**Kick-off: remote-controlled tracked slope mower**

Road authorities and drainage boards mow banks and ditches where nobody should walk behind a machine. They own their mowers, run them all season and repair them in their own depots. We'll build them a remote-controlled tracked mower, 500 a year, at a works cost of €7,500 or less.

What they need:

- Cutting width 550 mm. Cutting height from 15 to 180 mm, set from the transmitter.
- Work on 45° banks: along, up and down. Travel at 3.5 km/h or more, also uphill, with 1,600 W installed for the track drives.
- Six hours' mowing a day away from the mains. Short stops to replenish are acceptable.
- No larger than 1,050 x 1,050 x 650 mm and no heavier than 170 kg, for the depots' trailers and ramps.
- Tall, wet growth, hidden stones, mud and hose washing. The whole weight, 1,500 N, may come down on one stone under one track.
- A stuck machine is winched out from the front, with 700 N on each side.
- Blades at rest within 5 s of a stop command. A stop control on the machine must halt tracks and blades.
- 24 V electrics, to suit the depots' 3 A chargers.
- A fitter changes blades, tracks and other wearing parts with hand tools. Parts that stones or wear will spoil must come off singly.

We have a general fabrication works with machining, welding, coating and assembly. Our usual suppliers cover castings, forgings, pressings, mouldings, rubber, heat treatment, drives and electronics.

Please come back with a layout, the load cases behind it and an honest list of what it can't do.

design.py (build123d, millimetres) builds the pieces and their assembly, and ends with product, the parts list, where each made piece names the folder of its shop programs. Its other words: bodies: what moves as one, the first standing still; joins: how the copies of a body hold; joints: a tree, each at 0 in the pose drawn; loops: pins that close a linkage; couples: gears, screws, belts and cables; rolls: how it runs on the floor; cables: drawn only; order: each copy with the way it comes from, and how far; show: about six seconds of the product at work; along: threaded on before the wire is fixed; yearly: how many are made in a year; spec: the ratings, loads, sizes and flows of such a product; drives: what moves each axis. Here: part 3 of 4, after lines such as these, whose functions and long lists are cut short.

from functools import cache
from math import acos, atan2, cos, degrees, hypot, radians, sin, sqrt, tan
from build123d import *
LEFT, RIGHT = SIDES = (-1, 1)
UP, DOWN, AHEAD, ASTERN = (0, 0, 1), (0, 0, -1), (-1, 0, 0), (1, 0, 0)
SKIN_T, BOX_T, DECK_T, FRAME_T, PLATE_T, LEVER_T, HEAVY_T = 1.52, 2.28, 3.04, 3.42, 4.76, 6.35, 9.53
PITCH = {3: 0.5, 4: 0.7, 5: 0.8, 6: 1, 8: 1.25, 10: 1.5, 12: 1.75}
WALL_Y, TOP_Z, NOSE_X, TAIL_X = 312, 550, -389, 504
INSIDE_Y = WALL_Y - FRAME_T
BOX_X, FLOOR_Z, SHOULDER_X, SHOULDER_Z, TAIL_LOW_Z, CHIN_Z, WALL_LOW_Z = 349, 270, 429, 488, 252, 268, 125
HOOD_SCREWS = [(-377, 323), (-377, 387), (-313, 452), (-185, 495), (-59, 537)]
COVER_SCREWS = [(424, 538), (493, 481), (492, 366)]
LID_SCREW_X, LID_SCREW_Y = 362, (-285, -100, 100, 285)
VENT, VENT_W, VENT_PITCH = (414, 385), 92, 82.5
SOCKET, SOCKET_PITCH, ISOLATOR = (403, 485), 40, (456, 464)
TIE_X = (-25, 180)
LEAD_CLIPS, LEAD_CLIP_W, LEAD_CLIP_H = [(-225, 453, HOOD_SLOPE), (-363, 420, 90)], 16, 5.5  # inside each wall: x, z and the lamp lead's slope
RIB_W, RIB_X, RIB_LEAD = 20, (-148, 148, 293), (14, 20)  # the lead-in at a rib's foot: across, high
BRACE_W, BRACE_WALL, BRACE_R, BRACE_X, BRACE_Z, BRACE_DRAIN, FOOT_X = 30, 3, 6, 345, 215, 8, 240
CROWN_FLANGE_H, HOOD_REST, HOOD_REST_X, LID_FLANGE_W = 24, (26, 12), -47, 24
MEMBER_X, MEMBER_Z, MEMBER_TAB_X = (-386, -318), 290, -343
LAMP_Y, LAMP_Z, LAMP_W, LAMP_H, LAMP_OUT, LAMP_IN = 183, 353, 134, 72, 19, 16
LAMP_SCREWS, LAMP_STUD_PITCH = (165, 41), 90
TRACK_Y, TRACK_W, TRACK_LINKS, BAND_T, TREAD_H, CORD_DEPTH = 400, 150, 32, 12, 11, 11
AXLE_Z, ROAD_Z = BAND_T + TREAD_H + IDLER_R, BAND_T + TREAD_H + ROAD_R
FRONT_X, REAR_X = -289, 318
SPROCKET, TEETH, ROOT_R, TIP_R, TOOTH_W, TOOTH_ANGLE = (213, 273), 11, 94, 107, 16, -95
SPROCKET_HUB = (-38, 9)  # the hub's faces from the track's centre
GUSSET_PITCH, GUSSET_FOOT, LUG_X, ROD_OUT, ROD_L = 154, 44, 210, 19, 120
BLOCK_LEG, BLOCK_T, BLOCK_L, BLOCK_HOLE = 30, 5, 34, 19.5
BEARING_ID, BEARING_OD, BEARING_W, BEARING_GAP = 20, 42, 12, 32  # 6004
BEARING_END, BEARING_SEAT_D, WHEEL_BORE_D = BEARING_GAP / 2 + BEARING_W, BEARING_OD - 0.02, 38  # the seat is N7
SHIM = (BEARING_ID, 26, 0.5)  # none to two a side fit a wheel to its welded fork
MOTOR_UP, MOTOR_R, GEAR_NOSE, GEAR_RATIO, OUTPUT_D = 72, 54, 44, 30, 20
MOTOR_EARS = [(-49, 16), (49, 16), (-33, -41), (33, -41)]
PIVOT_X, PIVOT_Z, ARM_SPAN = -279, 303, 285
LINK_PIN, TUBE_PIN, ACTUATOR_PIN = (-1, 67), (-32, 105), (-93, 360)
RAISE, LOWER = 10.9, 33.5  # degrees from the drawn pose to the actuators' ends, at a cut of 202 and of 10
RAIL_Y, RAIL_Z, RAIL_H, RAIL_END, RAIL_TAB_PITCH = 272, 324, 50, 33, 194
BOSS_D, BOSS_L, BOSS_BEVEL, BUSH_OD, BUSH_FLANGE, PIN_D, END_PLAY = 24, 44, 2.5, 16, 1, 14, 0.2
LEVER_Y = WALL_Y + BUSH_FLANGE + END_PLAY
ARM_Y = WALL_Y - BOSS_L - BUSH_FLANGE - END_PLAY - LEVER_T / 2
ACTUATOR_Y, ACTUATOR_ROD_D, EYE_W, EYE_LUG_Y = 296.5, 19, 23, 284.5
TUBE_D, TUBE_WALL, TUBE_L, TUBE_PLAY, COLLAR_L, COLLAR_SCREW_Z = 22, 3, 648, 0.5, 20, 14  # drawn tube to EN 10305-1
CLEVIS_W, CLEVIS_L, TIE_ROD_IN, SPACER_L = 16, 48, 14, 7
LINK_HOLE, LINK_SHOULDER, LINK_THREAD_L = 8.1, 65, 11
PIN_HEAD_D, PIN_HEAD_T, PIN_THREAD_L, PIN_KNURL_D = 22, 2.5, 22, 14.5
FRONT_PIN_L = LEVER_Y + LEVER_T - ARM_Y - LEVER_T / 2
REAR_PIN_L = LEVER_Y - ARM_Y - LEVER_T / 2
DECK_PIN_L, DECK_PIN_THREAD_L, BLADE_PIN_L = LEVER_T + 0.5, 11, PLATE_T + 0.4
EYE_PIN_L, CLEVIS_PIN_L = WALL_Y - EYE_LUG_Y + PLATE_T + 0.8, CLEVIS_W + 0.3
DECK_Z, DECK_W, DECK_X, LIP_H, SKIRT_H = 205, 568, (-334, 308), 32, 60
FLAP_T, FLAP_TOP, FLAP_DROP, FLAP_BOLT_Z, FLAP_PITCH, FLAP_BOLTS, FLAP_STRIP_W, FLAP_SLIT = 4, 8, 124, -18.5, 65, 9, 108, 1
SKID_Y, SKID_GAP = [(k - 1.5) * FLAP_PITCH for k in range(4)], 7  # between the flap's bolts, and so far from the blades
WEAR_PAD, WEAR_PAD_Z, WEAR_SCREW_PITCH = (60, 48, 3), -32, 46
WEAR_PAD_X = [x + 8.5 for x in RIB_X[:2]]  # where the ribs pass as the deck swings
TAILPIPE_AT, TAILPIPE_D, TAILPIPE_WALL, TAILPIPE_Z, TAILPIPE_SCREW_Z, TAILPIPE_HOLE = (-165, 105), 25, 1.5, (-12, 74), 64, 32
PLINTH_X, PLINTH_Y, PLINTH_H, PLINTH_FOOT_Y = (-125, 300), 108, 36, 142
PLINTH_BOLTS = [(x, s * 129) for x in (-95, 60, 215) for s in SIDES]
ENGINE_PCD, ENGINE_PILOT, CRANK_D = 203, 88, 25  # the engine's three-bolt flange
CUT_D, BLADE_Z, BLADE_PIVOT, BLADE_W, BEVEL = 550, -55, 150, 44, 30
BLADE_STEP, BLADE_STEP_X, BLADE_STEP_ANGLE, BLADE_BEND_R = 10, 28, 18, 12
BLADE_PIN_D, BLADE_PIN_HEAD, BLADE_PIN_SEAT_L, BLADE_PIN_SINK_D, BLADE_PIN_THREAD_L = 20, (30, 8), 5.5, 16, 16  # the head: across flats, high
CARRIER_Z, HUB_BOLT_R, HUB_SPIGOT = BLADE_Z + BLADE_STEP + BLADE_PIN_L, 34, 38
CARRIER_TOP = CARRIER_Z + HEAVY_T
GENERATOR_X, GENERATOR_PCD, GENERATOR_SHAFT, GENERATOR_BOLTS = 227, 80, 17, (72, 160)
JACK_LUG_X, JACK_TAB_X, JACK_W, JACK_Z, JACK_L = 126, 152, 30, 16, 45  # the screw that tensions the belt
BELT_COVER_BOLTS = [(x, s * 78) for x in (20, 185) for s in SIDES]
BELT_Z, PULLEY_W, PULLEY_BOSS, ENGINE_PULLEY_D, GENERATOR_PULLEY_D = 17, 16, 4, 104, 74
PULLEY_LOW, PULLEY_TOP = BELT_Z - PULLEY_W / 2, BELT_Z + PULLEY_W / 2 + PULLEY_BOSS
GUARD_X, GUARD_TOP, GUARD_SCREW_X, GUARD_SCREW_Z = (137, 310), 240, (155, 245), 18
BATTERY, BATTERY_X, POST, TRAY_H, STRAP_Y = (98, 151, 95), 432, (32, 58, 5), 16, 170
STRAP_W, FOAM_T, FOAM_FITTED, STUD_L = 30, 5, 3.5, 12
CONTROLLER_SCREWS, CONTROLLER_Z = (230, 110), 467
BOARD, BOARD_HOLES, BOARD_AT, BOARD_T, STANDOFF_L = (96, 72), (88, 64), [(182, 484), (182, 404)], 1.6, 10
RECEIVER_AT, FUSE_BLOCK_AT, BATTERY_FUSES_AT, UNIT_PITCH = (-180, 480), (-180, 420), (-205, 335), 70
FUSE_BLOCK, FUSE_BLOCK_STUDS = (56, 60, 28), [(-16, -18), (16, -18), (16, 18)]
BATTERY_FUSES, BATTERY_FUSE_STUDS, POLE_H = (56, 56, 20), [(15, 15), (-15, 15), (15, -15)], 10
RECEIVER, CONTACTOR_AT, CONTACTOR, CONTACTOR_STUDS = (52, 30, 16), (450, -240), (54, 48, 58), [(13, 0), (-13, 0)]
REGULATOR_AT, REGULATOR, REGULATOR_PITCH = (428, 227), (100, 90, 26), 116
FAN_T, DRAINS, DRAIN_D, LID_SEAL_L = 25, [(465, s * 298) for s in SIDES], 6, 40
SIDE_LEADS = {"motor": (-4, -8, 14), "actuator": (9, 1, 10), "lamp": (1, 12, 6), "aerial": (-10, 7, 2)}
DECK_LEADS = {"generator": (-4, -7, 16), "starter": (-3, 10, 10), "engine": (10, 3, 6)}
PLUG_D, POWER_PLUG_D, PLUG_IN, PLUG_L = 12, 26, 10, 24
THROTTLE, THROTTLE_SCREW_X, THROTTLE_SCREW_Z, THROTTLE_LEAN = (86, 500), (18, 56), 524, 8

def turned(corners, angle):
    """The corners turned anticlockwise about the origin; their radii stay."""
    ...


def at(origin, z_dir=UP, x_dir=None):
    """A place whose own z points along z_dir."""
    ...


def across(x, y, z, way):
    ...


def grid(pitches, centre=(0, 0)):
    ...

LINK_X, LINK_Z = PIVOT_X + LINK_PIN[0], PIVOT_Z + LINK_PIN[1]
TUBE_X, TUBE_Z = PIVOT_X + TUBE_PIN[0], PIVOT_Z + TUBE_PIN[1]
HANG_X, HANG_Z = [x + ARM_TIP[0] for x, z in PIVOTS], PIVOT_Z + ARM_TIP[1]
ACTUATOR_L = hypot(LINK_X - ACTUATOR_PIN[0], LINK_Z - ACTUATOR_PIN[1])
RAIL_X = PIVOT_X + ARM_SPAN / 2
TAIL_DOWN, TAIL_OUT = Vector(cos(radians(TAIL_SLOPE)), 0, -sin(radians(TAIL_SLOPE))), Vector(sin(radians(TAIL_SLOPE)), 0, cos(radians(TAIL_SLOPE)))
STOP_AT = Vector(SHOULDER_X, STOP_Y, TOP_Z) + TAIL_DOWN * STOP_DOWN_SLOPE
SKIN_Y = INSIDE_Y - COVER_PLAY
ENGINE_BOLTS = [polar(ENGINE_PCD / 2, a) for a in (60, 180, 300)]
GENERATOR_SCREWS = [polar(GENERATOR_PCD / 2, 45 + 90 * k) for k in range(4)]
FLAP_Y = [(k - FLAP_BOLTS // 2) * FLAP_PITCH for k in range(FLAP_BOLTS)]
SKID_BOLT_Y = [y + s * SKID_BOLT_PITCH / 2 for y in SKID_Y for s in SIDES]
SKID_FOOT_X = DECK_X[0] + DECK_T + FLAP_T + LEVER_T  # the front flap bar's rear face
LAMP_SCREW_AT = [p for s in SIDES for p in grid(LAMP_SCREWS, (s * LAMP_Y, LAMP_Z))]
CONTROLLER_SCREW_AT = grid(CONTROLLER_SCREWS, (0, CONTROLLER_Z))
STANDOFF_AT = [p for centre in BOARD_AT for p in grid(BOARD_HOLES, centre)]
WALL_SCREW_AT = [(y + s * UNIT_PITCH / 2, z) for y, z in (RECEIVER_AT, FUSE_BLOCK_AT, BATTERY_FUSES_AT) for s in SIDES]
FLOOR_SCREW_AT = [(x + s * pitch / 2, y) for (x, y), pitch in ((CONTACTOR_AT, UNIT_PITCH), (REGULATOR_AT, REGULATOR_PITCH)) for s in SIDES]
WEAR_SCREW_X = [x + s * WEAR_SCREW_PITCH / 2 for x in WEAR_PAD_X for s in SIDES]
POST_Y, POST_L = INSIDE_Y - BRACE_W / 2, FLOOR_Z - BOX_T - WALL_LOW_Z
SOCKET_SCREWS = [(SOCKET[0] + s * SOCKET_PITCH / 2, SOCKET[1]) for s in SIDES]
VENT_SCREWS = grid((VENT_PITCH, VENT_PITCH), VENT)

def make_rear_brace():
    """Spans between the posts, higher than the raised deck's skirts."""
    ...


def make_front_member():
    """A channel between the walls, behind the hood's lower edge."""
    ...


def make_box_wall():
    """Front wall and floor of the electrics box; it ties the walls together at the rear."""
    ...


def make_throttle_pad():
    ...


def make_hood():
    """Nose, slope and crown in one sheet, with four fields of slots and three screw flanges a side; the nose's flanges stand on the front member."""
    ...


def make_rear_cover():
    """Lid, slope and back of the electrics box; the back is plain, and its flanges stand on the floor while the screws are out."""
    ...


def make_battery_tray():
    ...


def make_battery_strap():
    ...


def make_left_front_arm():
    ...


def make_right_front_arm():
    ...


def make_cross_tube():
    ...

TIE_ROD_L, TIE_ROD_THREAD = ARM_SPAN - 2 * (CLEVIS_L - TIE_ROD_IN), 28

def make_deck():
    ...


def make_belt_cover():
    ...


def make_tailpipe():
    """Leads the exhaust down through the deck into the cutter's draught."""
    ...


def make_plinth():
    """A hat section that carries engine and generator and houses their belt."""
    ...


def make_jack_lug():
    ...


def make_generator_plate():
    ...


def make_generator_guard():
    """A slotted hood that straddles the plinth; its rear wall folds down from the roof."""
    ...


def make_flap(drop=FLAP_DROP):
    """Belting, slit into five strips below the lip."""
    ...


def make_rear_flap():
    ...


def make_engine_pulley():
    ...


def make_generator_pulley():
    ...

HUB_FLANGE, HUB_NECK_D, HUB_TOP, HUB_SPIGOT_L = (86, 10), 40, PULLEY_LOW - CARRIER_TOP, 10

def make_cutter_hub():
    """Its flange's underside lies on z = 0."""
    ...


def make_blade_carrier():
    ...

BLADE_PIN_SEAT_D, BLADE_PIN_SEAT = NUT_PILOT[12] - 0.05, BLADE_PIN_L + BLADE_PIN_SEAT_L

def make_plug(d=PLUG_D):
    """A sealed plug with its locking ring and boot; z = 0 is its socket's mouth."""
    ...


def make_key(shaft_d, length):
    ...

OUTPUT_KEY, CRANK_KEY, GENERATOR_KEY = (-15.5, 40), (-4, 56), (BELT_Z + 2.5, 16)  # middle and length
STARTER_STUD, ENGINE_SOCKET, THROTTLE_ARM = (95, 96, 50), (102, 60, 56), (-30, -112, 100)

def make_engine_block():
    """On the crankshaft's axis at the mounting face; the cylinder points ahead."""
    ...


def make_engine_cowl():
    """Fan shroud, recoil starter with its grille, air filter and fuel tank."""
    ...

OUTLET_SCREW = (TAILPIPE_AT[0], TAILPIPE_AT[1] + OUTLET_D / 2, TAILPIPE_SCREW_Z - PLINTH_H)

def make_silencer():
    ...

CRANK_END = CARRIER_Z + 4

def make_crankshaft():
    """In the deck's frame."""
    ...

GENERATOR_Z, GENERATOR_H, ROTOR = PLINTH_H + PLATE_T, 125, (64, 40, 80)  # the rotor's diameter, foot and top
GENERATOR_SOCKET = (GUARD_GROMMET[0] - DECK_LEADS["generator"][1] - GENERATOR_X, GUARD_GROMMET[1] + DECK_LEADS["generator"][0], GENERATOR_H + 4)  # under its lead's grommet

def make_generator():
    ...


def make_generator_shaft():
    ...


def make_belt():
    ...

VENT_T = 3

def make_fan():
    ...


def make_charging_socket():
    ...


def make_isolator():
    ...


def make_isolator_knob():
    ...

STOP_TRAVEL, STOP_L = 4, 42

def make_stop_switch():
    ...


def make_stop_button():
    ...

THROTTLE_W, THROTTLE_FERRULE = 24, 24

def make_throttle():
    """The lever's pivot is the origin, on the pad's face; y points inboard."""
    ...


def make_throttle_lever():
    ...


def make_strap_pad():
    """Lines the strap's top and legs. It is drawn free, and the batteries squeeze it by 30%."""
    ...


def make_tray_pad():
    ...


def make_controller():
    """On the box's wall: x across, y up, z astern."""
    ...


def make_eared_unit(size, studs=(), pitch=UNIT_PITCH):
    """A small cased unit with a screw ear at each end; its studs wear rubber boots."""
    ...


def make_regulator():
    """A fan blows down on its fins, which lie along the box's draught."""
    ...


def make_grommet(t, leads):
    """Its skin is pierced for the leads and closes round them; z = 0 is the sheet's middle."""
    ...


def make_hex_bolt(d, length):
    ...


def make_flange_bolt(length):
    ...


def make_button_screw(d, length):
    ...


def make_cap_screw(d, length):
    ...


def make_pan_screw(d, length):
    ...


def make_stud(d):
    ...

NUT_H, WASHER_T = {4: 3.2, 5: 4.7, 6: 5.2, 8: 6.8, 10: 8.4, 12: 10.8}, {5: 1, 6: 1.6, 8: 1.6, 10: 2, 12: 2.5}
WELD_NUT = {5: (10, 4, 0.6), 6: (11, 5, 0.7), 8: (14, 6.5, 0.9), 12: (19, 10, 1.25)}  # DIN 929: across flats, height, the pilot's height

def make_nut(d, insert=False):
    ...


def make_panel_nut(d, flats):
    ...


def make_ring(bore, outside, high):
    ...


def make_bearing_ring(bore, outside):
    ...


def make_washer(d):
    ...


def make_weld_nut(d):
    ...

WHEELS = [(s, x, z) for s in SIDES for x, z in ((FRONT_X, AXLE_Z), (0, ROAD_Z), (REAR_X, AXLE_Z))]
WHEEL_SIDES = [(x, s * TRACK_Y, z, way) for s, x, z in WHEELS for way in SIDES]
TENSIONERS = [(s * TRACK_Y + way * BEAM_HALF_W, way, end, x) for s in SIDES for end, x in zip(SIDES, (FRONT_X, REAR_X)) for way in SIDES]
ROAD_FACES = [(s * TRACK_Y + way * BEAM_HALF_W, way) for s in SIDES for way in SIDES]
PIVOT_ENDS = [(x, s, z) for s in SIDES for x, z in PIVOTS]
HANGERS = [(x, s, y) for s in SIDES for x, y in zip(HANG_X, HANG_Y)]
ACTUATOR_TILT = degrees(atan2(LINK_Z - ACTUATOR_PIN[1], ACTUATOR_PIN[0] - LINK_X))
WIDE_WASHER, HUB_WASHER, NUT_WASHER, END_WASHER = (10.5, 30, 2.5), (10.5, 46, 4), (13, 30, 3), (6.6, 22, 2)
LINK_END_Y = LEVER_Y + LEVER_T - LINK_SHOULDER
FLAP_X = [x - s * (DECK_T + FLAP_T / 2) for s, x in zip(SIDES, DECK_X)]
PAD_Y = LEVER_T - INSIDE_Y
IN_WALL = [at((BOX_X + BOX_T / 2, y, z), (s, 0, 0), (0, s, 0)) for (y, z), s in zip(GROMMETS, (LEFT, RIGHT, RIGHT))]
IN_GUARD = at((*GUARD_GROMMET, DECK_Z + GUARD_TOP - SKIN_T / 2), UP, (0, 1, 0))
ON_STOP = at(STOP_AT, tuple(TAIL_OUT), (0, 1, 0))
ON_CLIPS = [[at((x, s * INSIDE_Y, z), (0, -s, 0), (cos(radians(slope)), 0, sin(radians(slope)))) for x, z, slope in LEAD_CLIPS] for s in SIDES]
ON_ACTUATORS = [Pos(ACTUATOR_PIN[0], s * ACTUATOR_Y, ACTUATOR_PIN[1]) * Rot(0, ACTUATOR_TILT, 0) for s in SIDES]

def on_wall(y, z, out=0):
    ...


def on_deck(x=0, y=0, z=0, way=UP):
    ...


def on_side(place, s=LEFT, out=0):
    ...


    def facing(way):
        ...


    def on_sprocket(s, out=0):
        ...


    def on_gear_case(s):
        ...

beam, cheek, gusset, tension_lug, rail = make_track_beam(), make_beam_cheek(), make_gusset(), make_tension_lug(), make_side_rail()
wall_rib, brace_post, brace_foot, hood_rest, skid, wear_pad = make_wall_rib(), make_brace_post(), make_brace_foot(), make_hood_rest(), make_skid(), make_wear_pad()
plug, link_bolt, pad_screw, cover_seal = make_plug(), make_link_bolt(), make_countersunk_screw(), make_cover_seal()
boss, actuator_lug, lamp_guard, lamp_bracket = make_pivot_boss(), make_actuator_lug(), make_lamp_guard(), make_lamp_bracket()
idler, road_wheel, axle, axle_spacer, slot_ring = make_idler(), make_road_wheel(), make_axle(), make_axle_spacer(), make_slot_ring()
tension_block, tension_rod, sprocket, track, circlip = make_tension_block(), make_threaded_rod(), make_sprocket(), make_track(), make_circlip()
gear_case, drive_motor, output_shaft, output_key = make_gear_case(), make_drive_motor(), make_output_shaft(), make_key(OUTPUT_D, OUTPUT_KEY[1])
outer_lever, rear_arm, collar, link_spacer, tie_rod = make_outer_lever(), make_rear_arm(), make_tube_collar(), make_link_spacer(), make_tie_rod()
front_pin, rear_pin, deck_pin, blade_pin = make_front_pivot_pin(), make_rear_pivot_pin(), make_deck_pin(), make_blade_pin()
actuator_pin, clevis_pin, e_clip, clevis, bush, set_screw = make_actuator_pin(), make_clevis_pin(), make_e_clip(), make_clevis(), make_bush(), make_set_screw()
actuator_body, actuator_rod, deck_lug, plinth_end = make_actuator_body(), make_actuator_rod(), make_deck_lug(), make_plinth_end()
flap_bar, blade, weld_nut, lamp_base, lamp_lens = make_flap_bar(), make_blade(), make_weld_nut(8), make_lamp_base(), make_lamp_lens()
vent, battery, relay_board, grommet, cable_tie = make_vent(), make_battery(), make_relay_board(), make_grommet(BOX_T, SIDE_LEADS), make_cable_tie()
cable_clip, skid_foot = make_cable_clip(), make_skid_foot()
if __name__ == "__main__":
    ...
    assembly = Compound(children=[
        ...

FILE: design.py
        *[Pos(BRACE_X, s * POST_Y, WALL_LOW_Z + POST_L / 2) * brace_post for s in SIDES],  # Brace post
        *[at((0, s * WALL_Y, WALL_LOW_Z - LEVER_T / 2), (0, 0, s)) * brace_foot for s in SIDES],  # Brace foot
        across(BRACE_X, 0, BRACE_Z, 1) * make_rear_brace(),  # Rear brace-1
        *[Pos(HOOD_REST_X, s * (INSIDE_Y - LEVER_T / 2), TOP_Z - CROWN_FLANGE_H) * hood_rest for s in SIDES],  # Hood rest
        *[Pos(end * LUG_X, y, AXLE_Z) * facing(way) * tension_lug for y, way, end, x in TENSIONERS],  # Tension lug
        *[Pos(RAIL_X, s * INSIDE_Y, RAIL_Z) * facing(-s) * rail for s in SIDES],  # Side rail
        *[across(x, s * WALL_Y, z, -s) * boss for x, s, z in PIVOT_ENDS],  # Pivot boss
        *[Pos(ACTUATOR_PIN[0], s * (EYE_LUG_Y - PLATE_T / 2), ACTUATOR_PIN[1]) * actuator_lug for s in SIDES],  # Actuator lug
        Pos(0, 0, MEMBER_Z) * make_front_member(),  # Front member-1
        make_box_wall(),  # Box wall-1
        Pos(sum(THROTTLE_SCREW_X) / 2, -INSIDE_Y, THROTTLE_SCREW_Z) * make_throttle_pad(),  # Throttle pad-1

        make_hood(),  # Hood-1
        *[at((NOSE_X, s * LAMP_Y, LAMP_Z), AHEAD) * lamp_guard for s in SIDES],  # Lamp guard
        *[at((NOSE_X + SKIN_T, s * LAMP_Y, LAMP_Z), ASTERN) * lamp_bracket for s in SIDES],  # Lamp bracket
        *[at((NOSE_X, s * LAMP_Y, LAMP_Z), AHEAD) * lamp_base for s in SIDES],  # Lamp
        *[at((NOSE_X, s * LAMP_Y, LAMP_Z), AHEAD) * lamp_lens for s in SIDES],  # Lamp lens
        *[at((NOSE_X + LAMP_IN, s * LAMP_Y, LAMP_Z), ASTERN) * plug for s in SIDES],  # Lamp plug
        *[at((NOSE_X + LAMP_IN + SKIN_T, s * LAMP_Y + k * LAMP_STUD_PITCH / 2, LAMP_Z), ASTERN) * make_pan_screw(4, 8) for s in SIDES for k in SIDES],  # Lamp screw
        *[at((NOSE_X - SKIN_T, y, z), AHEAD) * make_button_screw(8, 12) for y, z in LAMP_SCREW_AT],  # Nose screw
        *[at((NOSE_X + 2 * SKIN_T, y, z), ASTERN) * weld_nut for y, z in LAMP_SCREW_AT],  # Bracket nut
        *[on_side(p, s) * make_button_screw(8, 12) for s in SIDES for p in HOOD_SCREWS],  # Hood screw
        *[across(x, s * (SKIN_Y - SKIN_T), z, -s) * weld_nut for s in SIDES for x, z in HOOD_SCREWS],  # Hood nut
        make_rear_cover(),  # Rear cover-1
        *[Pos(BOX_X + LID_FLANGE_W + LID_SEAL_L / 2, s * (INSIDE_Y - FOAM_T / 2), TOP_Z - SKIN_T - FOAM_FITTED) * cover_seal for s in SIDES],  # Cover seal
        *[on_side(p, s) * make_button_screw(8, 12) for s in SIDES for p in COVER_SCREWS],  # Cover screw
        *[across(x, s * (SKIN_Y - SKIN_T), z, -s) * weld_nut for s in SIDES for x, z in COVER_SCREWS],  # Cover nut
        *[Pos(LID_SCREW_X, y, TOP_Z) * make_button_screw(5, 8) for y in LID_SCREW_Y],  # Lid screw
        *[at((LID_SCREW_X, y, TOP_Z - SKIN_T - BOX_T), DOWN) * make_weld_nut(5) for y in LID_SCREW_Y],  # Lid nut

        *[across(x, s * TRACK_Y, z, s) * idler for s, x, z in WHEELS if x],  # Idler
        *[across(0, s * TRACK_Y, ROAD_Z, s) * road_wheel for s in SIDES],  # Road wheel
        *[across(x, s * TRACK_Y, z, s) * axle for s, x, z in WHEELS],  # Axle
        *[across(x, y + way * BEARING_GAP / 2, z, way) * make_bearing_ring(BEARING_ID, 27) for x, y, z, way in WHEEL_SIDES],  # Bearing inner ring

        *[across(x, y + way * BEARING_GAP / 2, z, way) * make_bearing_ring(27.6, BEARING_OD) for x, y, z, way in WHEEL_SIDES],  # Bearing outer ring
        *[across(x, y + way * BEARING_END, z, way) * circlip for x, y, z, way in WHEEL_SIDES],  # Circlip
        *[across(x, y + way * BEARING_END, z, way) * make_ring(*SHIM) for x, y, z, way in WHEEL_SIDES],  # Axle shim
        *[across(x, y + way * (BEARING_END + SHIM[2]), z, way) * axle_spacer for x, y, z, way in WHEEL_SIDES],  # Axle spacer
        *[across(x, y, AXLE_Z, -way) * slot_ring for y, way, end, x in TENSIONERS],  # Slot ring
        *[at((x - end * BLOCK_HOLE, y, AXLE_Z), (0, 0, end * way), (end, 0, 0)) * tension_block for y, way, end, x in TENSIONERS],  # Tension block
        *[at((x - end * BLOCK_HOLE, y + way * ROD_OUT, AXLE_Z), (end, 0, 0)) * tension_rod for y, way, end, x in TENSIONERS],  # Tension rod
        *[at((end * LUG_X + k * LEVER_T / 2, y + way * ROD_OUT, AXLE_Z), (k, 0, 0)) * make_washer(12) for y, way, end, x in TENSIONERS for k in (end, -end)],  # Tension washer
        *[at((end * LUG_X + k * (LEVER_T / 2 + WASHER_T[12]), y + way * ROD_OUT, AXLE_Z), (k, 0, 0), UP) * make_nut(12) for y, way, end, x in TENSIONERS for k in (end, -end)],  # Tension nut
        *[at((x, y + way * BLOCK_T, AXLE_Z), (0, way, 0), UP) * make_hex_bolt(10, 25) for y, way, end, x in TENSIONERS],  # Idler bolt
        *[across(0, y, ROAD_Z, way) * make_ring(*WIDE_WASHER) for y, way in ROAD_FACES],  # Road wheel washer
        *[at((0, y + way * WIDE_WASHER[2], ROAD_Z), (0, way, 0), UP) * make_hex_bolt(10, 25) for y, way in ROAD_FACES],  # Road wheel bolt
        *[on_gear_case(s) * gear_case for s in SIDES],  # Gear case
        *[on_gear_case(s) * Pos(0, MOTOR_UP, 0) * drive_motor for s in SIDES],  # Drive motor
        *[on_sprocket(s) * output_shaft for s in SIDES],  # Output shaft
        *[across(SPROCKET[0] + x, s * INSIDE_Y, SPROCKET[1] + z, -s) * make_cap_screw(8, 16) for s in SIDES for x, z in MOTOR_EARS],  # Gearmotor screw
        *[on_sprocket(s, OUTPUT_KEY[0]) * output_key for s in SIDES],  # Sprocket key
        *[on_sprocket(s) * sprocket for s in SIDES],  # Sprocket
        *[on_sprocket(s, SPROCKET_HUB[1]) * make_ring(*NUT_WASHER) for s in SIDES],  # Sprocket washer
        *[on_sprocket(s, SPROCKET_HUB[1] + NUT_WASHER[2]) * make_nut(12, True) for s in SIDES],  # Sprocket nut
        *[Pos(0, s * TRACK_Y, 0) * Rot(90, 0, 0) * track for s in SIDES],  # Track

        *[across(x, s * (WALL_Y - inner * BOSS_L), z, s * (1 - 2 * inner)) * bush for x, s, z in PIVOT_ENDS for inner in (0, 1)],  # Pivot bush
        *[Pos(PIVOT_X, s * (LEVER_Y + LEVER_T / 2), PIVOT_Z) * outer_lever for s in SIDES],  # Outer lever
        Pos(PIVOT_X, -ARM_Y, PIVOT_Z) * Rot(0, RAISE, 0) * make_left_front_arm(),  # Left front arm-1
        Pos(PIVOT_X, ARM_Y, PIVOT_Z) * Rot(0, RAISE, 0) * make_right_front_arm(),  # Right front arm-1
        *[Pos(PIVOT_X + ARM_SPAN, s * ARM_Y, PIVOT_Z) * Rot(0, RAISE, 0) * rear_arm for s in SIDES],  # Rear arm
        *[at((TUBE_X, s * (ARM_Y - LEVER_T / 2), TUBE_Z), (0, -s, 0), UP) * collar for s in SIDES],  # Tube collar
        across(TUBE_X, 0, TUBE_Z, 1) * make_cross_tube(),  # Cross tube-1
        *[Pos(TUBE_X, s * (ARM_Y - LEVER_T / 2 - COLLAR_SCREW_Z), TUBE_Z + TUBE_D / 2 + 8) * set_screw for s in SIDES],  # Collar screw
        *[across(PIVOT_X, s * (LEVER_Y + LEVER_T), PIVOT_Z, s) * front_pin for s in SIDES],  # Front pivot pin
        *[across(PIVOT_X + ARM_SPAN, s * LEVER_Y, PIVOT_Z, s) * rear_pin for s in SIDES],  # Rear pivot pin
        *[across(x, s * (ARM_Y - LEVER_T / 2), z, -s) * make_washer(10) for x, s, z in PIVOT_ENDS],  # Pivot washer
        *[across(x, s * (ARM_Y - LEVER_T / 2 - WASHER_T[10]), z, -s) * make_nut(10, True) for x, s, z in PIVOT_ENDS],  # Pivot nut
        *[place * actuator_body for place in ON_ACTUATORS],  # Actuator
        *[Pos(LINK_X, s * ACTUATOR_Y, LINK_Z) * Rot(0, ACTUATOR_TILT, 0) * actuator_rod for s in SIDES],  # Actuator rod
        *[on_side(ACTUATOR_PIN, s) * actuator_pin for s in SIDES],  # Actuator pin
        *[at((ACTUATOR_PIN[0], s * (WALL_Y - EYE_PIN_L), ACTUATOR_PIN[1]), (0, -s, 0), DOWN) * e_clip for s in SIDES],  # Actuator clip
        *[across(LINK_X, s * (LEVER_Y + LEVER_T), LINK_Z, s) * link_bolt for s in SIDES],  # Link bolt
        *[across(LINK_X, s * y, LINK_Z, s) * link_spacer for s in SIDES for y in (LEVER_Y - SPACER_L, *(ARM_Y + CLEVIS_W / 2 + 0.1 + k * SPACER_L for k in (0, 1)))],  # Link spacer
        *[across(LINK_X, s * LINK_END_Y, LINK_Z, -s) * make_washer(6) for s in SIDES],  # Link washer
        *[across(LINK_X, s * (LINK_END_Y - WASHER_T[6]), LINK_Z, -s) * make_nut(6, True) for s in SIDES],  # Link nut
        *[Pos(LINK_X + k * ARM_SPAN, s * ARM_Y, LINK_Z) * Rot(0, 0, 180 * k) * clevis for s in SIDES for k in (0, 1)],  # Clevis
        *[at((LINK_X + ARM_SPAN / 2, s * ARM_Y, LINK_Z), ASTERN) * tie_rod for s in SIDES],  # Tie rod
        *[at((LINK_X + ARM_SPAN / 2 + k * (ARM_SPAN / 2 - CLEVIS_L), s * ARM_Y, LINK_Z), (-k, 0, 0), UP) * make_nut(8) for s in SIDES for k in SIDES],  # Tie rod nut
        *[across(LINK_X + ARM_SPAN, s * (ARM_Y + CLEVIS_W / 2), LINK_Z, s) * clevis_pin for s in SIDES],  # Clevis pin
        *[at((LINK_X + ARM_SPAN, s * (ARM_Y + CLEVIS_W / 2 - CLEVIS_PIN_L), LINK_Z), (0, -s, 0), DOWN) * e_clip for s in SIDES],  # Clevis clip

        on_deck() * make_deck(),  # Deck-1
        on_deck(z=-DECK_T) * make_belt_cover(),  # Belt cover-1
        *[on_deck(x, y) * weld_nut for x, y in BELT_COVER_BOLTS],  # Hatch nut
        *[on_deck(x, y, -DECK_T - BOX_T, DOWN) * make_hex_bolt(8, 12) for x, y in BELT_COVER_BOLTS],  # Hatch bolt
        *[Pos(x, s * (y + (HEAVY_T + DECK_PIN_L) / 2), HANG_Z) * deck_lug for x, s, y in HANGERS],  # Deck lug
        *[across(x, s * (y - DECK_PIN_L / 2), HANG_Z, -s) * deck_pin for x, s, y in HANGERS],  # Deck pin
        *[on_deck(x, s * DECK_W / 2, WEAR_PAD_Z, (0, s, 0)) * wear_pad for s in SIDES for x in WEAR_PAD_X],  # Wear pad
        *[on_deck(x, s * (DECK_W / 2 + WEAR_PAD[2]), WEAR_PAD_Z, (0, s, 0)) * pad_screw for s in SIDES for x in WEAR_SCREW_X],  # Pad screw
        on_deck(FLAP_X[0]) * make_flap(),  # Flap-1
        on_deck(FLAP_X[1]) * make_rear_flap(),  # Rear flap-1
        *[on_deck(x - s * (FLAP_T + LEVER_T) / 2, 0, FLAP_BOLT_Z) * flap_bar for s, x in zip(SIDES, FLAP_X)],  # Flap bar
        *[on_deck(0, y) * skid for y in SKID_Y],  # Skid
        *[on_deck(SKID_FOOT_X, y, FLAP_BOLT_Z) * skid_foot for y in SKID_Y],  # Skid foot
        *[on_deck(SKID_FOOT_X + PLATE_T, y, FLAP_BOLT_Z, ASTERN) * make_flange_bolt(10) for y in SKID_BOLT_Y],  # Skid bolt
        *[on_deck(x, y, FLAP_BOLT_Z, (s, 0, 0)) * make_flange_bolt(16) for s, x in zip(SIDES, DECK_X) for y in FLAP_Y],  # Flap bolt
        on_deck() * make_plinth(),  # Plinth-1
        *[on_deck(x - s * 6) * plinth_end for s, x in zip(SIDES, PLINTH_X)],  # Plinth end
        *[on_deck(x, y, -DECK_T, DOWN) * make_hex_bolt(8, 20) for x, y in PLINTH_BOLTS],  # Plinth bolt
        *[on_deck(x, y, FRAME_T) * make_nut(8, True) for x, y in PLINTH_BOLTS],  # Plinth nut
        on_deck(JACK_LUG_X, 0, PLINTH_H + JACK_Z) * make_jack_lug(),  # Jack lug-1
        on_deck(JACK_TAB_X - JACK_L, 0, PLINTH_H + JACK_Z, AHEAD) * make_hex_bolt(8, JACK_L),  # Jack screw-1
        on_deck(JACK_LUG_X, 0, PLINTH_H + JACK_Z, AHEAD) * make_nut(8),  # Jack nut-1
        on_deck(z=PLINTH_H) * make_engine_block(),  # Engine-1
        on_deck(z=PLINTH_H) * make_engine_cowl(),  # Engine cowl-1
        on_deck(z=PLINTH_H) * make_silencer(),  # Silencer-1
        on_deck(z=PLINTH_H) * at(ENGINE_SOCKET, ASTERN) * plug,  # Engine plug-1
        on_deck(*TAILPIPE_AT) * make_tailpipe(),  # Tailpipe-1
        on_deck(TAILPIPE_AT[0], TAILPIPE_AT[1] + TAILPIPE_D / 2, TAILPIPE_SCREW_Z, (0, 1, 0)) * make_pan_screw(4, 6),  # Tailpipe screw-1
        on_deck() * make_crankshaft(),  # Crankshaft-1
        *[on_deck(x, y, PLINTH_H - FRAME_T, DOWN) * make_hex_bolt(10, 20) for x, y in ENGINE_BOLTS],  # Engine bolt
        on_deck(z=CRANK_KEY[0]) * make_key(CRANK_D, CRANK_KEY[1]),  # Crank key-1
        on_deck(z=BELT_Z) * make_engine_pulley(),  # Engine pulley-1
        on_deck(z=CARRIER_TOP) * make_cutter_hub(),  # Cutter hub-1
        on_deck(z=CARRIER_TOP - HUB_SPIGOT_L, way=DOWN) * make_ring(*HUB_WASHER),  # Hub washer-1
        on_deck(z=CARRIER_TOP - HUB_SPIGOT_L - HUB_WASHER[2], way=DOWN) * make_hex_bolt(10, 30),  # Hub bolt-1
        on_deck(z=CARRIER_Z) * make_blade_carrier(),  # Blade carrier-1
        *[on_deck(0, s * HUB_BOLT_R, CARRIER_Z, DOWN) * make_hex_bolt(8, 20) for s in SIDES],  # Carrier bolt
        *[on_deck(s * BLADE_PIVOT, 0, BLADE_Z) * facing(s) * blade for s in SIDES],  # Blade
        *[on_deck(s * BLADE_PIVOT, 0, BLADE_Z + BLADE_STEP, DOWN) * blade_pin for s in SIDES],  # Blade pin
        *[on_deck(s * BLADE_PIVOT, 0, CARRIER_TOP) * make_weld_nut(12) for s in SIDES],  # Blade nut
        on_deck(GENERATOR_X, 0, PLINTH_H) * make_generator_plate(),  # Generator plate-1
        on_deck(GENERATOR_X, 0, GENERATOR_Z) * make_generator(),  # Generator-1
        on_deck(GENERATOR_X, 0, GENERATOR_Z) * Pos(GENERATOR_SOCKET) * make_plug(POWER_PLUG_D),  # Generator plug-1
        on_deck(GENERATOR_X) * make_generator_shaft(),  # Generator shaft-1
        *[on_deck(GENERATOR_X + x, y, PLINTH_H, DOWN) * make_cap_screw(6, 16) for x, y in GENERATOR_SCREWS],  # Generator screw
        *[on_deck(GENERATOR_X + x, y, GENERATOR_Z) * make_washer(8) for x, y in grid(GENERATOR_BOLTS)],  # Slot washer
        *[on_deck(GENERATOR_X + x, y, GENERATOR_Z + WASHER_T[8]) * make_hex_bolt(8, 16) for x, y in grid(GENERATOR_BOLTS)],  # Slot bolt
        *[on_deck(GENERATOR_X + x, y, PLINTH_H - FRAME_T, DOWN) * weld_nut for x, y in grid(GENERATOR_BOLTS)],  # Slot nut
        on_deck(GENERATOR_X, 0, GENERATOR_KEY[0]) * make_key(GENERATOR_SHAFT, GENERATOR_KEY[1]),  # Generator key-1
        on_deck(GENERATOR_X, 0, BELT_Z) * make_generator_pulley(),  # Generator pulley-1
        on_deck(GENERATOR_X, 0, PULLEY_LOW, DOWN) * make_ring(*END_WASHER),  # Pulley washer-1
        on_deck(GENERATOR_X, 0, PULLEY_LOW - END_WASHER[2], DOWN) * make_button_screw(6, 16),  # Pulley screw-1
        on_deck(z=BELT_Z) * make_belt(),  # Belt-1
        on_deck() * make_generator_guard(),  # Generator guard-1
        IN_GUARD * make_grommet(SKIN_T, DECK_LEADS),  # Guard grommet-1
        *[on_deck(x, s * (PLINTH_Y + SKIN_T), GUARD_SCREW_Z, (0, s, 0)) * make_flange_bolt(12) for s in SIDES for x in GUARD_SCREW_X],  # Guard bolt
        *[on_deck(x, s * (PLINTH_Y - FRAME_T), GUARD_SCREW_Z, (0, -s, 0)) * make_weld_nut(6) for s in SIDES for x in GUARD_SCREW_X],  # Guard nut

        Pos(BATTERY_X, 0, FLOOR_Z) * make_battery_tray(),  # Battery tray-1
        *[Pos(BATTERY_X, s * BATTERY[1] / 2, FLOOR_Z + SKIN_T) * battery for s in SIDES],  # Battery
        Pos(BATTERY_X, 0, FLOOR_Z) * make_battery_strap(),  # Battery strap-1
        Pos(BATTERY_X, 0, FLOOR_Z + SKIN_T + BATTERY[2] + FOAM_FITTED) * make_strap_pad(),  # Strap pad-1
        *[Pos(BATTERY_X + s * (BATTERY[0] / 2 + FOAM_FITTED), 0, FLOOR_Z) * facing(s) * make_tray_pad() for s in SIDES],  # Tray pad
        *[Pos(BATTERY_X, s * STRAP_Y, FLOOR_Z - BOX_T) * make_stud(5) for s in SIDES],  # Strap stud
        *[Pos(BATTERY_X, s * STRAP_Y, FLOOR_Z + SKIN_T) * make_nut(5, True) for s in SIDES],  # Strap nut
        on_wall(0, CONTROLLER_Z) * make_controller(),  # Motor controller-1
        *[at((BOX_X, y, z), AHEAD) * make_button_screw(5, 10) for y, z in CONTROLLER_SCREW_AT],  # Controller screw
        *[on_wall(y, z, -BOX_T) * make_ring(3, 4.2, STANDOFF_L) for y, z in STANDOFF_AT],  # Standoff
        *[on_wall(y, z, STANDOFF_L - BOX_T) * relay_board for y, z in BOARD_AT],  # Relay board
        *[on_wall(y, z, STANDOFF_L - BOX_T + BOARD_T) * make_pan_screw(3, 6) for y, z in STANDOFF_AT],  # Board screw
        on_wall(*RECEIVER_AT) * make_eared_unit(RECEIVER),  # Receiver-1
        on_wall(*FUSE_BLOCK_AT) * make_eared_unit(FUSE_BLOCK, FUSE_BLOCK_STUDS),  # Fuse block-1
        on_wall(*BATTERY_FUSES_AT) * make_eared_unit(BATTERY_FUSES, BATTERY_FUSE_STUDS),  # Battery fuses-1
        Pos(*CONTACTOR_AT, FLOOR_Z) * make_eared_unit(CONTACTOR, CONTACTOR_STUDS),  # Contactor-1
        Pos(*REGULATOR_AT, FLOOR_Z) * make_regulator(),  # Charge regulator-1
        *[on_wall(y, z, -BOX_T) * make_stud(4) for y, z in WALL_SCREW_AT],  # Unit stud
        *[Pos(x, y, FLOOR_Z - BOX_T) * make_stud(4) for x, y in FLOOR_SCREW_AT],  # Unit stud
        *[on_wall(y, z, 3) * Rot(0, 0, 90) * make_nut(4, True) for y, z in WALL_SCREW_AT],  # Unit nut
        *[Pos(x, y, FLOOR_Z + 3) * Rot(0, 0, 90) * make_nut(4, True) for x, y in FLOOR_SCREW_AT],  # Unit nut
        *[place * grommet for place in IN_WALL[:2]],  # Grommet
        IN_WALL[2] * make_grommet(BOX_T, DECK_LEADS),  # Harness grommet-1
        *[on_side(VENT, s) * vent for s in SIDES],  # Vent filter
        *[on_side(p, LEFT, VENT_T) * make_pan_screw(4, 12) for p in VENT_SCREWS],  # Vent screw
        across(VENT[0], INSIDE_Y, VENT[1], -1) * make_fan(),  # Fan-1
        *[on_side(p, RIGHT, VENT_T) * make_pan_screw(4, 40) for p in VENT_SCREWS],  # Fan screw
        *[across(x, y, z, -s) * make_nut(4, True) for s, y in zip(SIDES, (-INSIDE_Y, INSIDE_Y - FAN_T)) for x, z in VENT_SCREWS],  # Vent nut
        on_side(SOCKET) * make_charging_socket(),  # Charging socket-1
        *[on_side(p, LEFT, 3) * make_pan_screw(3, 8) for p in SOCKET_SCREWS],  # Socket screw
        on_side(ISOLATOR) * make_isolator(),  # Isolator-1
        on_side(ISOLATOR) * make_isolator_knob(),  # Isolator knob-1
        across(ISOLATOR[0], -INSIDE_Y, ISOLATOR[1], 1) * make_panel_nut(36, 42),  # Isolator nut-1
        ON_STOP * make_stop_switch(),  # Stop switch-1
        ON_STOP * make_stop_button(),  # Stop button-1
        ON_STOP * at((0, 0, -STOP_L), DOWN) * plug,  # Stop plug-1
        at(STOP_AT - TAIL_OUT * SKIN_T, tuple(-TAIL_OUT), (0, 1, 0)) * make_panel_nut(22, 27),  # Stop nut-1
        Pos(THROTTLE[0], PAD_Y, THROTTLE[1]) * make_throttle(),  # Throttle-1
        Pos(THROTTLE[0], PAD_Y, THROTTLE[1]) * Rot(0, -THROTTLE_LEAN, 0) * make_throttle_lever(),  # Throttle lever-1
        *[across(x, PAD_Y + THROTTLE_W, THROTTLE_SCREW_Z, 1) * make_washer(5) for x in THROTTLE_SCREW_X],  # Throttle washer
        *[across(x, PAD_Y + THROTTLE_W + WASHER_T[5], THROTTLE_SCREW_Z, 1) * make_cap_screw(5, 30) for x in THROTTLE_SCREW_X],  # Throttle screw
        *[Pos(x, s * WALL_Y, 0) * facing(-s) * cable_tie for s in SIDES for x in TIE_X],  # Cable tie
        *[place * cable_clip for places in ON_CLIPS for place in places],  # Cable clip
    ])


# ---------------------------------------------------------------- the product
def n(piece, *numbers):
    return [f"{piece}-{k}" for k in numbers or (1,)]


def nth(piece, i, each):
    """The i-th set of `each` copies."""
    return n(piece, *range(i * each + 1, (i + 1) * each + 1))


def put(copies, way=None, travel=40, **more):
    return {"put": copies, **({"from": list(way), "travel": travel} if way else {}), **more}


def group(name, steps):
    return {"group": name, "steps": steps}


def y_way(s):
    return (0, s, 0)


def thread(male, d, start, end, pitch=None):
    return {"male": male, "d": d, "pitch": pitch or PITCH[d], "from": list(start), "to": list(end)}


def tapped(d, places, depth, way=DOWN):
    return [thread(False, d, p, Vector(p) + Vector(way) * depth) for p in places]


def made(material, finish, **more):
    return {"material": material, "finish": finish, **more}


def unit(name, material, finish, grams=None, **more):
    return {"bought": name, "material": material, "finish": finish, **({"grams": grams} if grams else {}), **more}


S235, S355, DC01, C45, FREE, IRON = "mild steel S235", "structural steel S355", "steel DC01", "steel C45", "free-cutting steel 11SMnPb30", "ductile iron"
CR_MO, STAINLESS = "alloy steel 42CrMo4", "stainless steel 304"
RED, BLACK, ZINC, BLACKENED, YELLOW_ZINC = "#e00814 paint", "#1c1c1e paint", "zinc steel", "blackened steel", "#c8a848 zinc steel"
GEARMOTOR = "brushless geared motor 24 V 800 W 3000 rpm, 30:1 spur gearbox, Hall sensors, spring-applied brake"
ACTUATOR = "linear actuator 24 V 72 W, 1500 N, 50 mm stroke, self-locking lead screw, limit switches"
ENGINE = ("single-cylinder petrol engine 224 cc 6.6 kW, vertical shaft, 24 V starter motor with solenoid, run relay, spring-applied flywheel brake 8 N m, "
          "1.2 l tank, with its plug")
GENERATOR = "permanent-magnet generator 28 V 2200 W, with its plug"
LAMP, ISOLATOR_UNIT = "LED lamp 24 V 12 W, 134 x 72, with its plug", "rotary battery isolator switch 48 V 200 A"
STOP_UNIT, THROTTLE_UNIT = "emergency stop switch 22 mm, latching, 2 NC, 24 V 6 A, with its plug", "friction throttle control with Bowden cable"

MADE = {
    **{name: made(S355, RED) for name in ("Left side plate", "Right side plate", "Track beam", "Beam cheek", "Gusset", "Wall rib", "Brace foot", "Side rail")},
    **{name: made(S235, RED) for name in ("Rear brace", "Brace post", "Hood rest", "Tension lug", "Pivot boss", "Actuator lug", "Front member", "Box wall", "Throttle pad")},
    **{name: made(DC01, RED) for name in ("Hood", "Lamp guard", "Lamp bracket", "Rear cover", "Generator guard", "Battery tray", "Battery strap")},
    **{name: made(S355, BLACK) for name in ("Outer lever", "Left front arm", "Right front arm", "Rear arm", "Blade carrier", "Deck lug")},
    **{name: made(S235, BLACK) for name in ("Tube collar", "Cross tube", "Deck", "Skid", "Skid foot", "Belt cover", "Plinth", "Plinth end", "Jack lug", "Generator plate", "Flap bar")},
    **{name: made(IRON, ZINC) for name in ("Idler", "Road wheel")},
    **{name: made(FREE, ZINC) for name in ("Axle spacer", "Link spacer")},
    **{name: made(C45, ZINC) for name in ("Axle", "Actuator pin", "Clevis pin", "Cutter hub")},
    **{name: made(C45, finish, threads=[thread(True, 10, (0, 0, -length), (0, 0, -length - end))]) for name, length, end, finish in (
        ("Front pivot pin", FRONT_PIN_L, PIN_THREAD_L, BLACKENED), ("Rear pivot pin", REAR_PIN_L, PIN_THREAD_L, BLACKENED), ("Deck pin", DECK_PIN_L, DECK_PIN_THREAD_L, ZINC))},
    "Blade pin": made(CR_MO, BLACKENED, threads=[thread(True, 12, (0, 0, -BLADE_PIN_SEAT), (0, 0, -BLADE_PIN_SEAT - BLADE_PIN_THREAD_L))]),
    **{name: made("aluminium 6061-T6", "aluminium") for name in ("Engine pulley", "Generator pulley")},
    "Tie rod": made(C45, ZINC, threads=[thread(True, 8, (0, 0, s * TIE_ROD_L / 2), (0, 0, s * (TIE_ROD_L / 2 - TIE_ROD_THREAD))) for s in SIDES]),
    "Sprocket": made(IRON, BLACK), "Slot ring": made(S235, ZINC), "Tension block": made(S235, BLACK),
    **{name: made("rubber NR", "black rubber") for name in ("Flap", "Rear flap")},
    "Blade": made(CR_MO, BLACK), "Wear pad": made("acetal (POM)", "black plastic"), "Tailpipe": made(STAINLESS, "stainless steel"), "Relay board": made("FR4", "green plastic"),
}
# Screws that end in a tapped hole or a weld nut have a locking patch to DIN 267-28
STANDARD = {
    "ISO7380 M6x16": ("Pulley screw",), "ISO7045 M4x8": ("Lamp screw",), "ISO7045 M4x12": ("Vent screw",), "ISO7045 M3x6": ("Board screw",),
    "ISO7045 M3x8": ("Socket screw",), "ISO4762 M6x16": ("Generator screw",), "ISO4762 M5x30": ("Throttle screw",), "ISO4026 M6x8": ("Collar screw",),
    "ISO4017 M8x20": ("Plinth bolt", "Carrier bolt"), "ISO4017 M8x16": ("Slot bolt",), "ISO4017 M8x12": ("Hatch bolt",), "ISO4017 M10x20": ("Engine bolt",),
    "ISO4017 M10x30": ("Hub bolt",), "ISO4032 M12": ("Tension nut",), "ISO4032 M8": ("Tie rod nut", "Jack nut"), "ISO7040 M12": ("Sprocket nut",),
    "ISO7040 M10": ("Pivot nut",), "ISO7040 M8": ("Plinth nut",), "ISO7040 M6": ("Link nut",), "ISO7089 M12": ("Tension washer",),
    "ISO7089 M10": ("Pivot washer",), "ISO7089 M8": ("Slot washer",), "ISO7089 M6": ("Link washer",), f"ROD M12x{ROD_L}": ("Tension rod",),
    f"ISO4017 M8x{JACK_L}": ("Jack screw",), "ISO7045 M4x40": ("Fan screw",), "ISO10642 M4x8": ("Pad screw",), "ISO7045 M4x6": ("Tailpipe screw",),
    "DIN6799 6": ("Actuator clip", "Clevis clip"), f"STANDOFF M3x{STANDOFF_L}": ("Standoff",),
    "ISO10511 M4": ("Unit nut", "Vent nut"), "ISO7040 M5": ("Strap nut",), "ISO7089 M5": ("Throttle washer",),
}
BOUGHT = {
    **{name: {"bought": size} for size, names in STANDARD.items() for name in names},
    **{name: {"bought": "ISO4017 M10x25", "finish": BLACKENED} for name in ("Idler bolt", "Road wheel bolt")},
    **{name: {"bought": size, "material": STAINLESS, "finish": "stainless steel"} for size, names in (
        ("ISO7380 M8x12", ("Nose screw", "Hood screw", "Cover screw")), ("ISO7380 M5x8", ("Lid screw",)), ("ISO7380 M5x10", ("Controller screw",))) for name in names},
    **{name: unit("sealed ball bearing 6004-2RS, 20 x 42 x 12", "steel", "steel") for name in ("Bearing inner ring", "Bearing outer ring")},
    **{name: {"bought": f"STUD M{d}x{STUD_L}", "finish": RED} for name, d in (("Unit stud", 4), ("Strap stud", 5))},  # coated with the frame, threads masked
    "Gearmotor screw": {"bought": "ISO4762 M8x16", "finish": BLACKENED},
    "Link bolt": unit(f"hexagon head shoulder bolt 8 x {LINK_SHOULDER}, M6, 12.9", "steel", BLACKENED,
                      threads=[thread(True, 6, (0, 0, -LINK_SHOULDER), (0, 0, -LINK_SHOULDER - LINK_THREAD_L))]),
    **{name: unit(f"flange bolt DIN 6921 M6x{length}", "steel", YELLOW_ZINC, threads=[thread(True, 6, (0, 0, 0), (0, 0, -length))])
       for name, length in (("Flap bolt", 16), ("Guard bolt", 12), ("Skid bolt", 10))},

    **{name: unit(f"projection weld nut DIN 929 M{d}", "steel", "steel", threads=[thread(False, d, (0, 0, WELD_NUT[d][1]), (0, 0, -WELD_NUT[d][2]))])
       for d, names in ((12, ("Blade nut",)), (8, ("Bracket nut", "Hood nut", "Cover nut", "Hatch nut", "Slot nut")), (6, ("Guard nut",)), (5, ("Lid nut",))) for name in names},
    "Axle shim": unit("shim ring 20 x 26 x 0.5", "steel", "steel"),
    **{name: unit(f"self-adhesive EPDM foam strip {width} x {FOAM_T}", "foam", "black rubber") for name, width in (("Strap pad", STRAP_W), ("Tray pad", 12), ("Cover seal", FOAM_T))},
    "Road wheel washer": unit("washer DIN 9021 M10", "steel", ZINC), "Hub washer": unit("hardened clamping washer 10.5 x 46 x 4", "steel", BLACKENED),
    "Sprocket washer": unit("washer 13 x 30 x 3", "steel", ZINC), "Pulley washer": unit("washer DIN 440 M6", "steel", ZINC),
    "Circlip": unit("circlip DIN 472 42 x 1.75", "spring steel", BLACKENED, flexible=True),
    "Sprocket key": unit("parallel key DIN 6885 A 6 x 6 x 40", "steel", "steel"), "Crank key": unit("parallel key DIN 6885 A 8 x 7 x 56", "steel", "steel"),
    "Generator key": unit("parallel key DIN 6885 A 5 x 5 x 16", "steel", "steel"),
    "Pivot bush": unit("flanged wrapped bush 14 x 16 x 12, PTFE lined", "bronze", "bronze"),
    "Clevis": unit("clevis DIN 71752 G 8 x 32", "steel", YELLOW_ZINC, threads=tapped(8, [(CLEVIS_L, 0, 0)], 16, AHEAD)),
    "Track": unit("rubber track 150 x 60 x 32 with steel cores and cords", "rubber", "#2a2b2e rubber", 7500),
    "Belt": unit("cogged V-belt XPZ 722, 9.7 x 8", "rubber", "black rubber"),
    "Gear case": unit(GEARMOTOR, "aluminium", "aluminium", 1900, threads=tapped(8, [(x, y, 0) for x, y in MOTOR_EARS], 14, UP)),
    "Drive motor": unit(GEARMOTOR, "steel", "#77777c steel", 3700),
    "Output shaft": unit(GEARMOTOR, "steel", "steel", 400, threads=[thread(True, 12, (0, 0, SPROCKET_HUB[1] - 1), (0, 0, SPROCKET_HUB[1] + 20))]),
    "Actuator": unit(ACTUATOR, "aluminium", "aluminium", 850), "Actuator rod": unit(ACTUATOR, "aluminium", "aluminium", 120),
    "Engine": unit(ENGINE, "aluminium", "aluminium", 11200, threads=tapped(10, [(x, y, 0) for x, y in ENGINE_BOLTS], 20, UP)),
    "Engine cowl": unit(ENGINE, "PP", "#232326 plastic", 2300), "Silencer": unit(ENGINE, "steel", BLACKENED, 900, threads=tapped(4, [OUTLET_SCREW], 2.5, (0, -1, 0))),
    "Crankshaft": unit(ENGINE, "steel", "steel", 900, threads=tapped(10, [(0, 0, CRANK_END)], 30, UP)),
    "Generator": unit(GENERATOR, "aluminium", "aluminium", 2800, threads=tapped(6, [(x, y, 0) for x, y in GENERATOR_SCREWS], 14, UP)),
    "Generator shaft": unit(GENERATOR, "steel", "steel", 1200, threads=tapped(6, [(0, 0, PULLEY_LOW + 0.5)], 16, UP)),
    "Lamp": unit(LAMP, "aluminium", "chrome", 160, threads=tapped(4, [(s * LAMP_STUD_PITCH / 2, 0, -LAMP_IN) for s in SIDES], 10, UP)),
    "Lamp lens": unit(LAMP, "PC", "clear", 50),
    **{name: unit(of, "PA6", "black plastic", grams) for name, of, grams in (
        ("Lamp plug", LAMP, 8), ("Engine plug", ENGINE, 8), ("Generator plug", GENERATOR, 45), ("Stop plug", STOP_UNIT, 8))},
    "Battery": unit("sealed lead-acid battery 12 V 12.5 Ah", "ABS", "black plastic", 4000),
    "Motor controller": unit("two-channel brushless motor controller 24 V, 2 x 70 A, with fan, enable input, overvoltage braking, and brake, lamp and 5 V outputs",
                             "aluminium", "#d8d8d0 paint", 1100, threads=tapped(5, [(x, y, 0) for x, y in grid(CONTROLLER_SCREWS)], 8, UP)),
    "Receiver": unit("radio receiver 2.4 GHz, 8 channels, 5 V, with failsafe and two aerials on coaxial leads", "ABS", "black plastic", 25),
    "Fuse block": unit("covered fuse block 32 V with minus bar: one MIDI fuse 60 A, ATO fuses 15 A and 5 A", "PA6", "black plastic", 110),
    "Battery fuses": unit("covered battery fuse box 32 V with a common stud: MIDI fuses 150 A and 100 A, ATO fuse 5 A", "PA6", "black plastic", 110),
    "Contactor": unit("sealed DC contactor 150 A, coil 24 V 6 W with a 2 A fuse from its input stud", "PA6", "black plastic", 330),
    "Charge regulator": unit("synchronous rectifier regulator 28 V 80 A with heat sink and fan, battery current limited to 3.5 A, temperature probe, fan output",
                             "aluminium", "aluminium", 1000),
    "Fan": unit("fan 24 V 5 W, 92 x 92 x 25, 110 m3/h", "PA6", "black plastic", 110),
    **{name: unit(f"split cable grommet for a 40 mm hole in {t} mm sheet, for {len(leads)} leads", "rubber", "black rubber")
       for name, t, leads in (("Grommet", 2.3, SIDE_LEADS), ("Harness grommet", 2.3, DECK_LEADS), ("Guard grommet", 1.5, DECK_LEADS))},
    "Vent filter": unit("fan filter 92 x 92 with mesh", "ABS", "black plastic", 18),
    "Charging socket": unit("charging socket 24 V 5 A with cap", "PA6", "black plastic", 25),
    "Isolator": unit(ISOLATOR_UNIT, "PA6", "black plastic", 110, threads=[thread(True, 36, (0, 0, 0), (0, 0, -34), 1.5)]),
    "Isolator knob": unit(ISOLATOR_UNIT, "PA6", "#d8202c plastic", 15),
    "Isolator nut": unit("panel nut M36 x 1.5", "PA6", "black plastic", threads=[thread(False, 36, (0, 0, 5), (0, 0, 0), 1.5)]),
    "Stop switch": unit(STOP_UNIT, "PA6", "black plastic", 35, threads=[thread(True, 22, (0, 0, 0), (0, 0, -16), 1)]),
    "Stop button": unit(STOP_UNIT, "PA6", "#d8202c plastic", 12),
    "Stop nut": unit("panel nut M22 x 1", "brass", "chrome", threads=[thread(False, 22, (0, 0, 5), (0, 0, 0), 1)]),
    "Throttle": unit(THROTTLE_UNIT, "PA6", "#232326 plastic", 120), "Throttle lever": unit(THROTTLE_UNIT, "PA6", "#232326 plastic", 25),
    "Cable tie": unit("cable tie 4.6 x 200", "PA6", "black plastic", flexible=True),
    "Cable clip": unit(f"self-adhesive cable clip {LEAD_CLIP_W} x {LEAD_CLIP_W} for a 6 mm lead, outdoor acrylic adhesive", "PA6", "black plastic"),
}

SIDE_NAMES, WHEEL_NAMES = ("left", "right"), ("front idler", "road wheel", "rear idler")
WHEEL_COPIES = ["Idler-1", "Road wheel-1", "Idler-2", "Idler-3", "Road wheel-2", "Idler-4"]
PLATES, FRONT_ARMS = ["Left side plate-1", "Right side plate-1"], ["Left front arm-1", "Right front arm-1"]
Y_AXIS, TURN_AXIS = [0, -1, 0], [0, 0, -1]
bodies, joins, joints, loops, couples, drives, order = {"frame": []}, [], [], [], [], [], []


def hinge(name, on, place, axis=Y_AXIS, **more):
    joints.append({"name": name, "type": "hinge", "on": on, "moves": name, "at": list(place), "axis": list(axis), **more})


def join(how, piece, others):
    joins.extend([piece, other, how] for other in others)


def stroke(angle):
    """How far the actuators' rods have run out when the rocker has turned by an angle."""
    x, z = turned([LINK_PIN], angle)[0]
    return round(hypot(PIVOT_X + x - ACTUATOR_PIN[0], PIVOT_Z + z - ACTUATOR_PIN[1]) - ACTUATOR_L, 1)


def nut_turn(way):
    """The degrees by which a tensioner's nut is turned to run so far."""
    return round(way * 360 / PITCH[12])


# Frame: MIG welded in a jig, side by side, then joined by the front member, the rear brace and the box wall; weld nuts are projection welded
for i, (s, side) in enumerate(zip(SIDES, SIDE_NAMES)):
    k, lugs, ribs = i + 1, list(zip(nth("Tension lug", i, 4), TENSIONERS[4 * i:])), nth("Wall rib", i, len(RIB_X))
    outer, inner = ([lug for lug, (y, way, end, x) in lugs if way == w] for w in (s, -s))
    post, foot, rest = (n(piece, k) for piece in ("Brace post", "Brace foot", "Hood rest"))
    join("weld", f"Track beam-{k}", n("Beam cheek", k) + outer + nth("Gusset", i, 3))
    join("weld", f"Beam cheek-{k}", inner + foot)
    join("weld", PLATES[i], n("Track beam", k) + n("Side rail", k) + nth("Gusset", i, 3) + nth("Pivot boss", i, 2) + ribs + post + foot + rest + ["Front member-1", "Box wall-1"])
    join("weld", f"Side rail-{k}", nth("Pivot boss", i, 2) + n("Actuator lug", k) + ribs[:1])
    join("weld", post[0], foot + ["Rear brace-1", "Box wall-1"])
    order += [group(f"{side} beam", [put(n("Track beam", k)), put(n("Beam cheek", k), DOWN, 80), put(outer, y_way(s)), put(inner, y_way(-s))]),
              group(f"{side} rail", [put(n("Side rail", k)), put(n("Actuator lug", k), UP)]),
              group(f"{side} side", [put([PLATES[i]]), put(ribs + post + rest, y_way(-s)), put(nth("Pivot boss", i, 2), y_way(-s)), put([f"@{side} rail"], y_way(-s), 60),
                                     put([f"@{side} beam"], y_way(s), 60), put(foot, DOWN), put(nth("Gusset", i, 3), y_way(s), 60),
                                     *([put(n("Throttle pad"), y_way(-s))] if s == LEFT else [])])]
join("weld", PLATES[0], n("Throttle pad"))
join("weld", "Box wall-1", n("Battery tray") + nth("Lid nut", 0, 4))
join("press", "Box wall-1", nth("Standoff", 0, 8) + nth("Unit stud", 0, 10) + nth("Strap stud", 0, 2))
order += [group("box", [put(n("Box wall")), put(nth("Lid nut", 0, 4), DOWN, 10), put(n("Battery tray"), ASTERN, 130), put(nth("Standoff", 0, 8) + nth("Unit stud", 0, 6), AHEAD, 20),
                        put(n("Unit stud", 7, 8, 9, 10) + nth("Strap stud", 0, 2), DOWN, 20)]),
          put(["@left side"]), put(["Front member-1", "Rear brace-1"], y_way(RIGHT), 60), put(["@box"], y_way(RIGHT), 60), put(["@right side"], y_way(RIGHT), 60)]

# Wheels and tensioners: with its two bolts eased and its thrust nuts backed off, an idler slides in from where the track is taut.
SLACKEN = {FRONT_X: 30, REAR_X: 40}
for w, ((s, x, z), wheel) in enumerate(zip(WHEELS, WHEEL_COPIES)):
    name = f"{SIDE_NAMES[w // 3]} {WHEEL_NAMES[w % 3]}"
    outers, inners, clips, shims, spacers = (nth(piece, w, 2) for piece in ("Bearing outer ring", "Bearing inner ring", "Circlip", "Axle shim", "Axle spacer"))
    bodies[name] = [wheel, *outers, *clips]
    if x:
        slide, pair = f"{name} slide", [k for k, (y, way, end, axle_x) in enumerate(TENSIONERS, 1) if axle_x == x and s * y > 0]
        bodies[slide] = n("Axle", w + 1) + inners + shims + spacers
        joints.append({"name": slide, "type": "slide", "on": "frame", "moves": slide, "at": [x, s * TRACK_Y, z], "axis": [-x / abs(x), 0, 0], "range": [0, SLACKEN[x]],
                       "after": {f"thrust nut {k}": nut_turn(SLACKEN[x]) for k in pair}, "holds_by": [f"Tension block-{pair[s > 0]}", f"Track beam-{w // 3 + 1}"]})
        for k in pair:
            (y, way, end, axle_x), (thrust, lock), nut = TENSIONERS[k - 1], nth("Tension nut", k - 1, 2), f"thrust nut {k}"
            bodies[slide] += [lock, *(f"{piece}-{k}" for piece in ("Slot ring", "Tension block", "Tension rod", "Idler bolt"))]
            bodies[nut] = [thrust]
            joints.append({"name": nut, "type": "screw", "on": slide, "moves": nut, "at": [end * LUG_X, y + way * ROD_OUT, z], "axis": [end, 0, 0], "pitch": PITCH[12],
                           "range": [0, nut_turn(abs(x) - BLOCK_HOLE - LUG_X - LEVER_T / 2 - WASHER_T[12] - NUT_H[12])]})
    hinge(name, slide if x else "frame", (x, s * TRACK_Y, z))
    join("press", wheel, outers)
    join("snap", wheel, clips)
    if x:
        couples.append({"follows": name, "drive": f"{SIDE_NAMES[w // 3]} sprocket", "between": [wheel, f"Sprocket-{w // 3 + 1}"], "belt": f"Track-{w // 3 + 1}"})
    order += [group(name, [put([wheel]), put([outers[0], inners[0]], y_way(-1)), put(clips[:1], y_way(-1), 20), put(n("Axle", w + 1), y_way(1), 90),
                           put([outers[1], inners[1]], y_way(1)), put(clips[1:], y_way(1), 20),
                           *[put([ring], y_way(way), 20) for pair in (shims, spacers) for ring, way in zip(pair, SIDES)]]),
              put([f"@{name}"], DOWN, 130)]
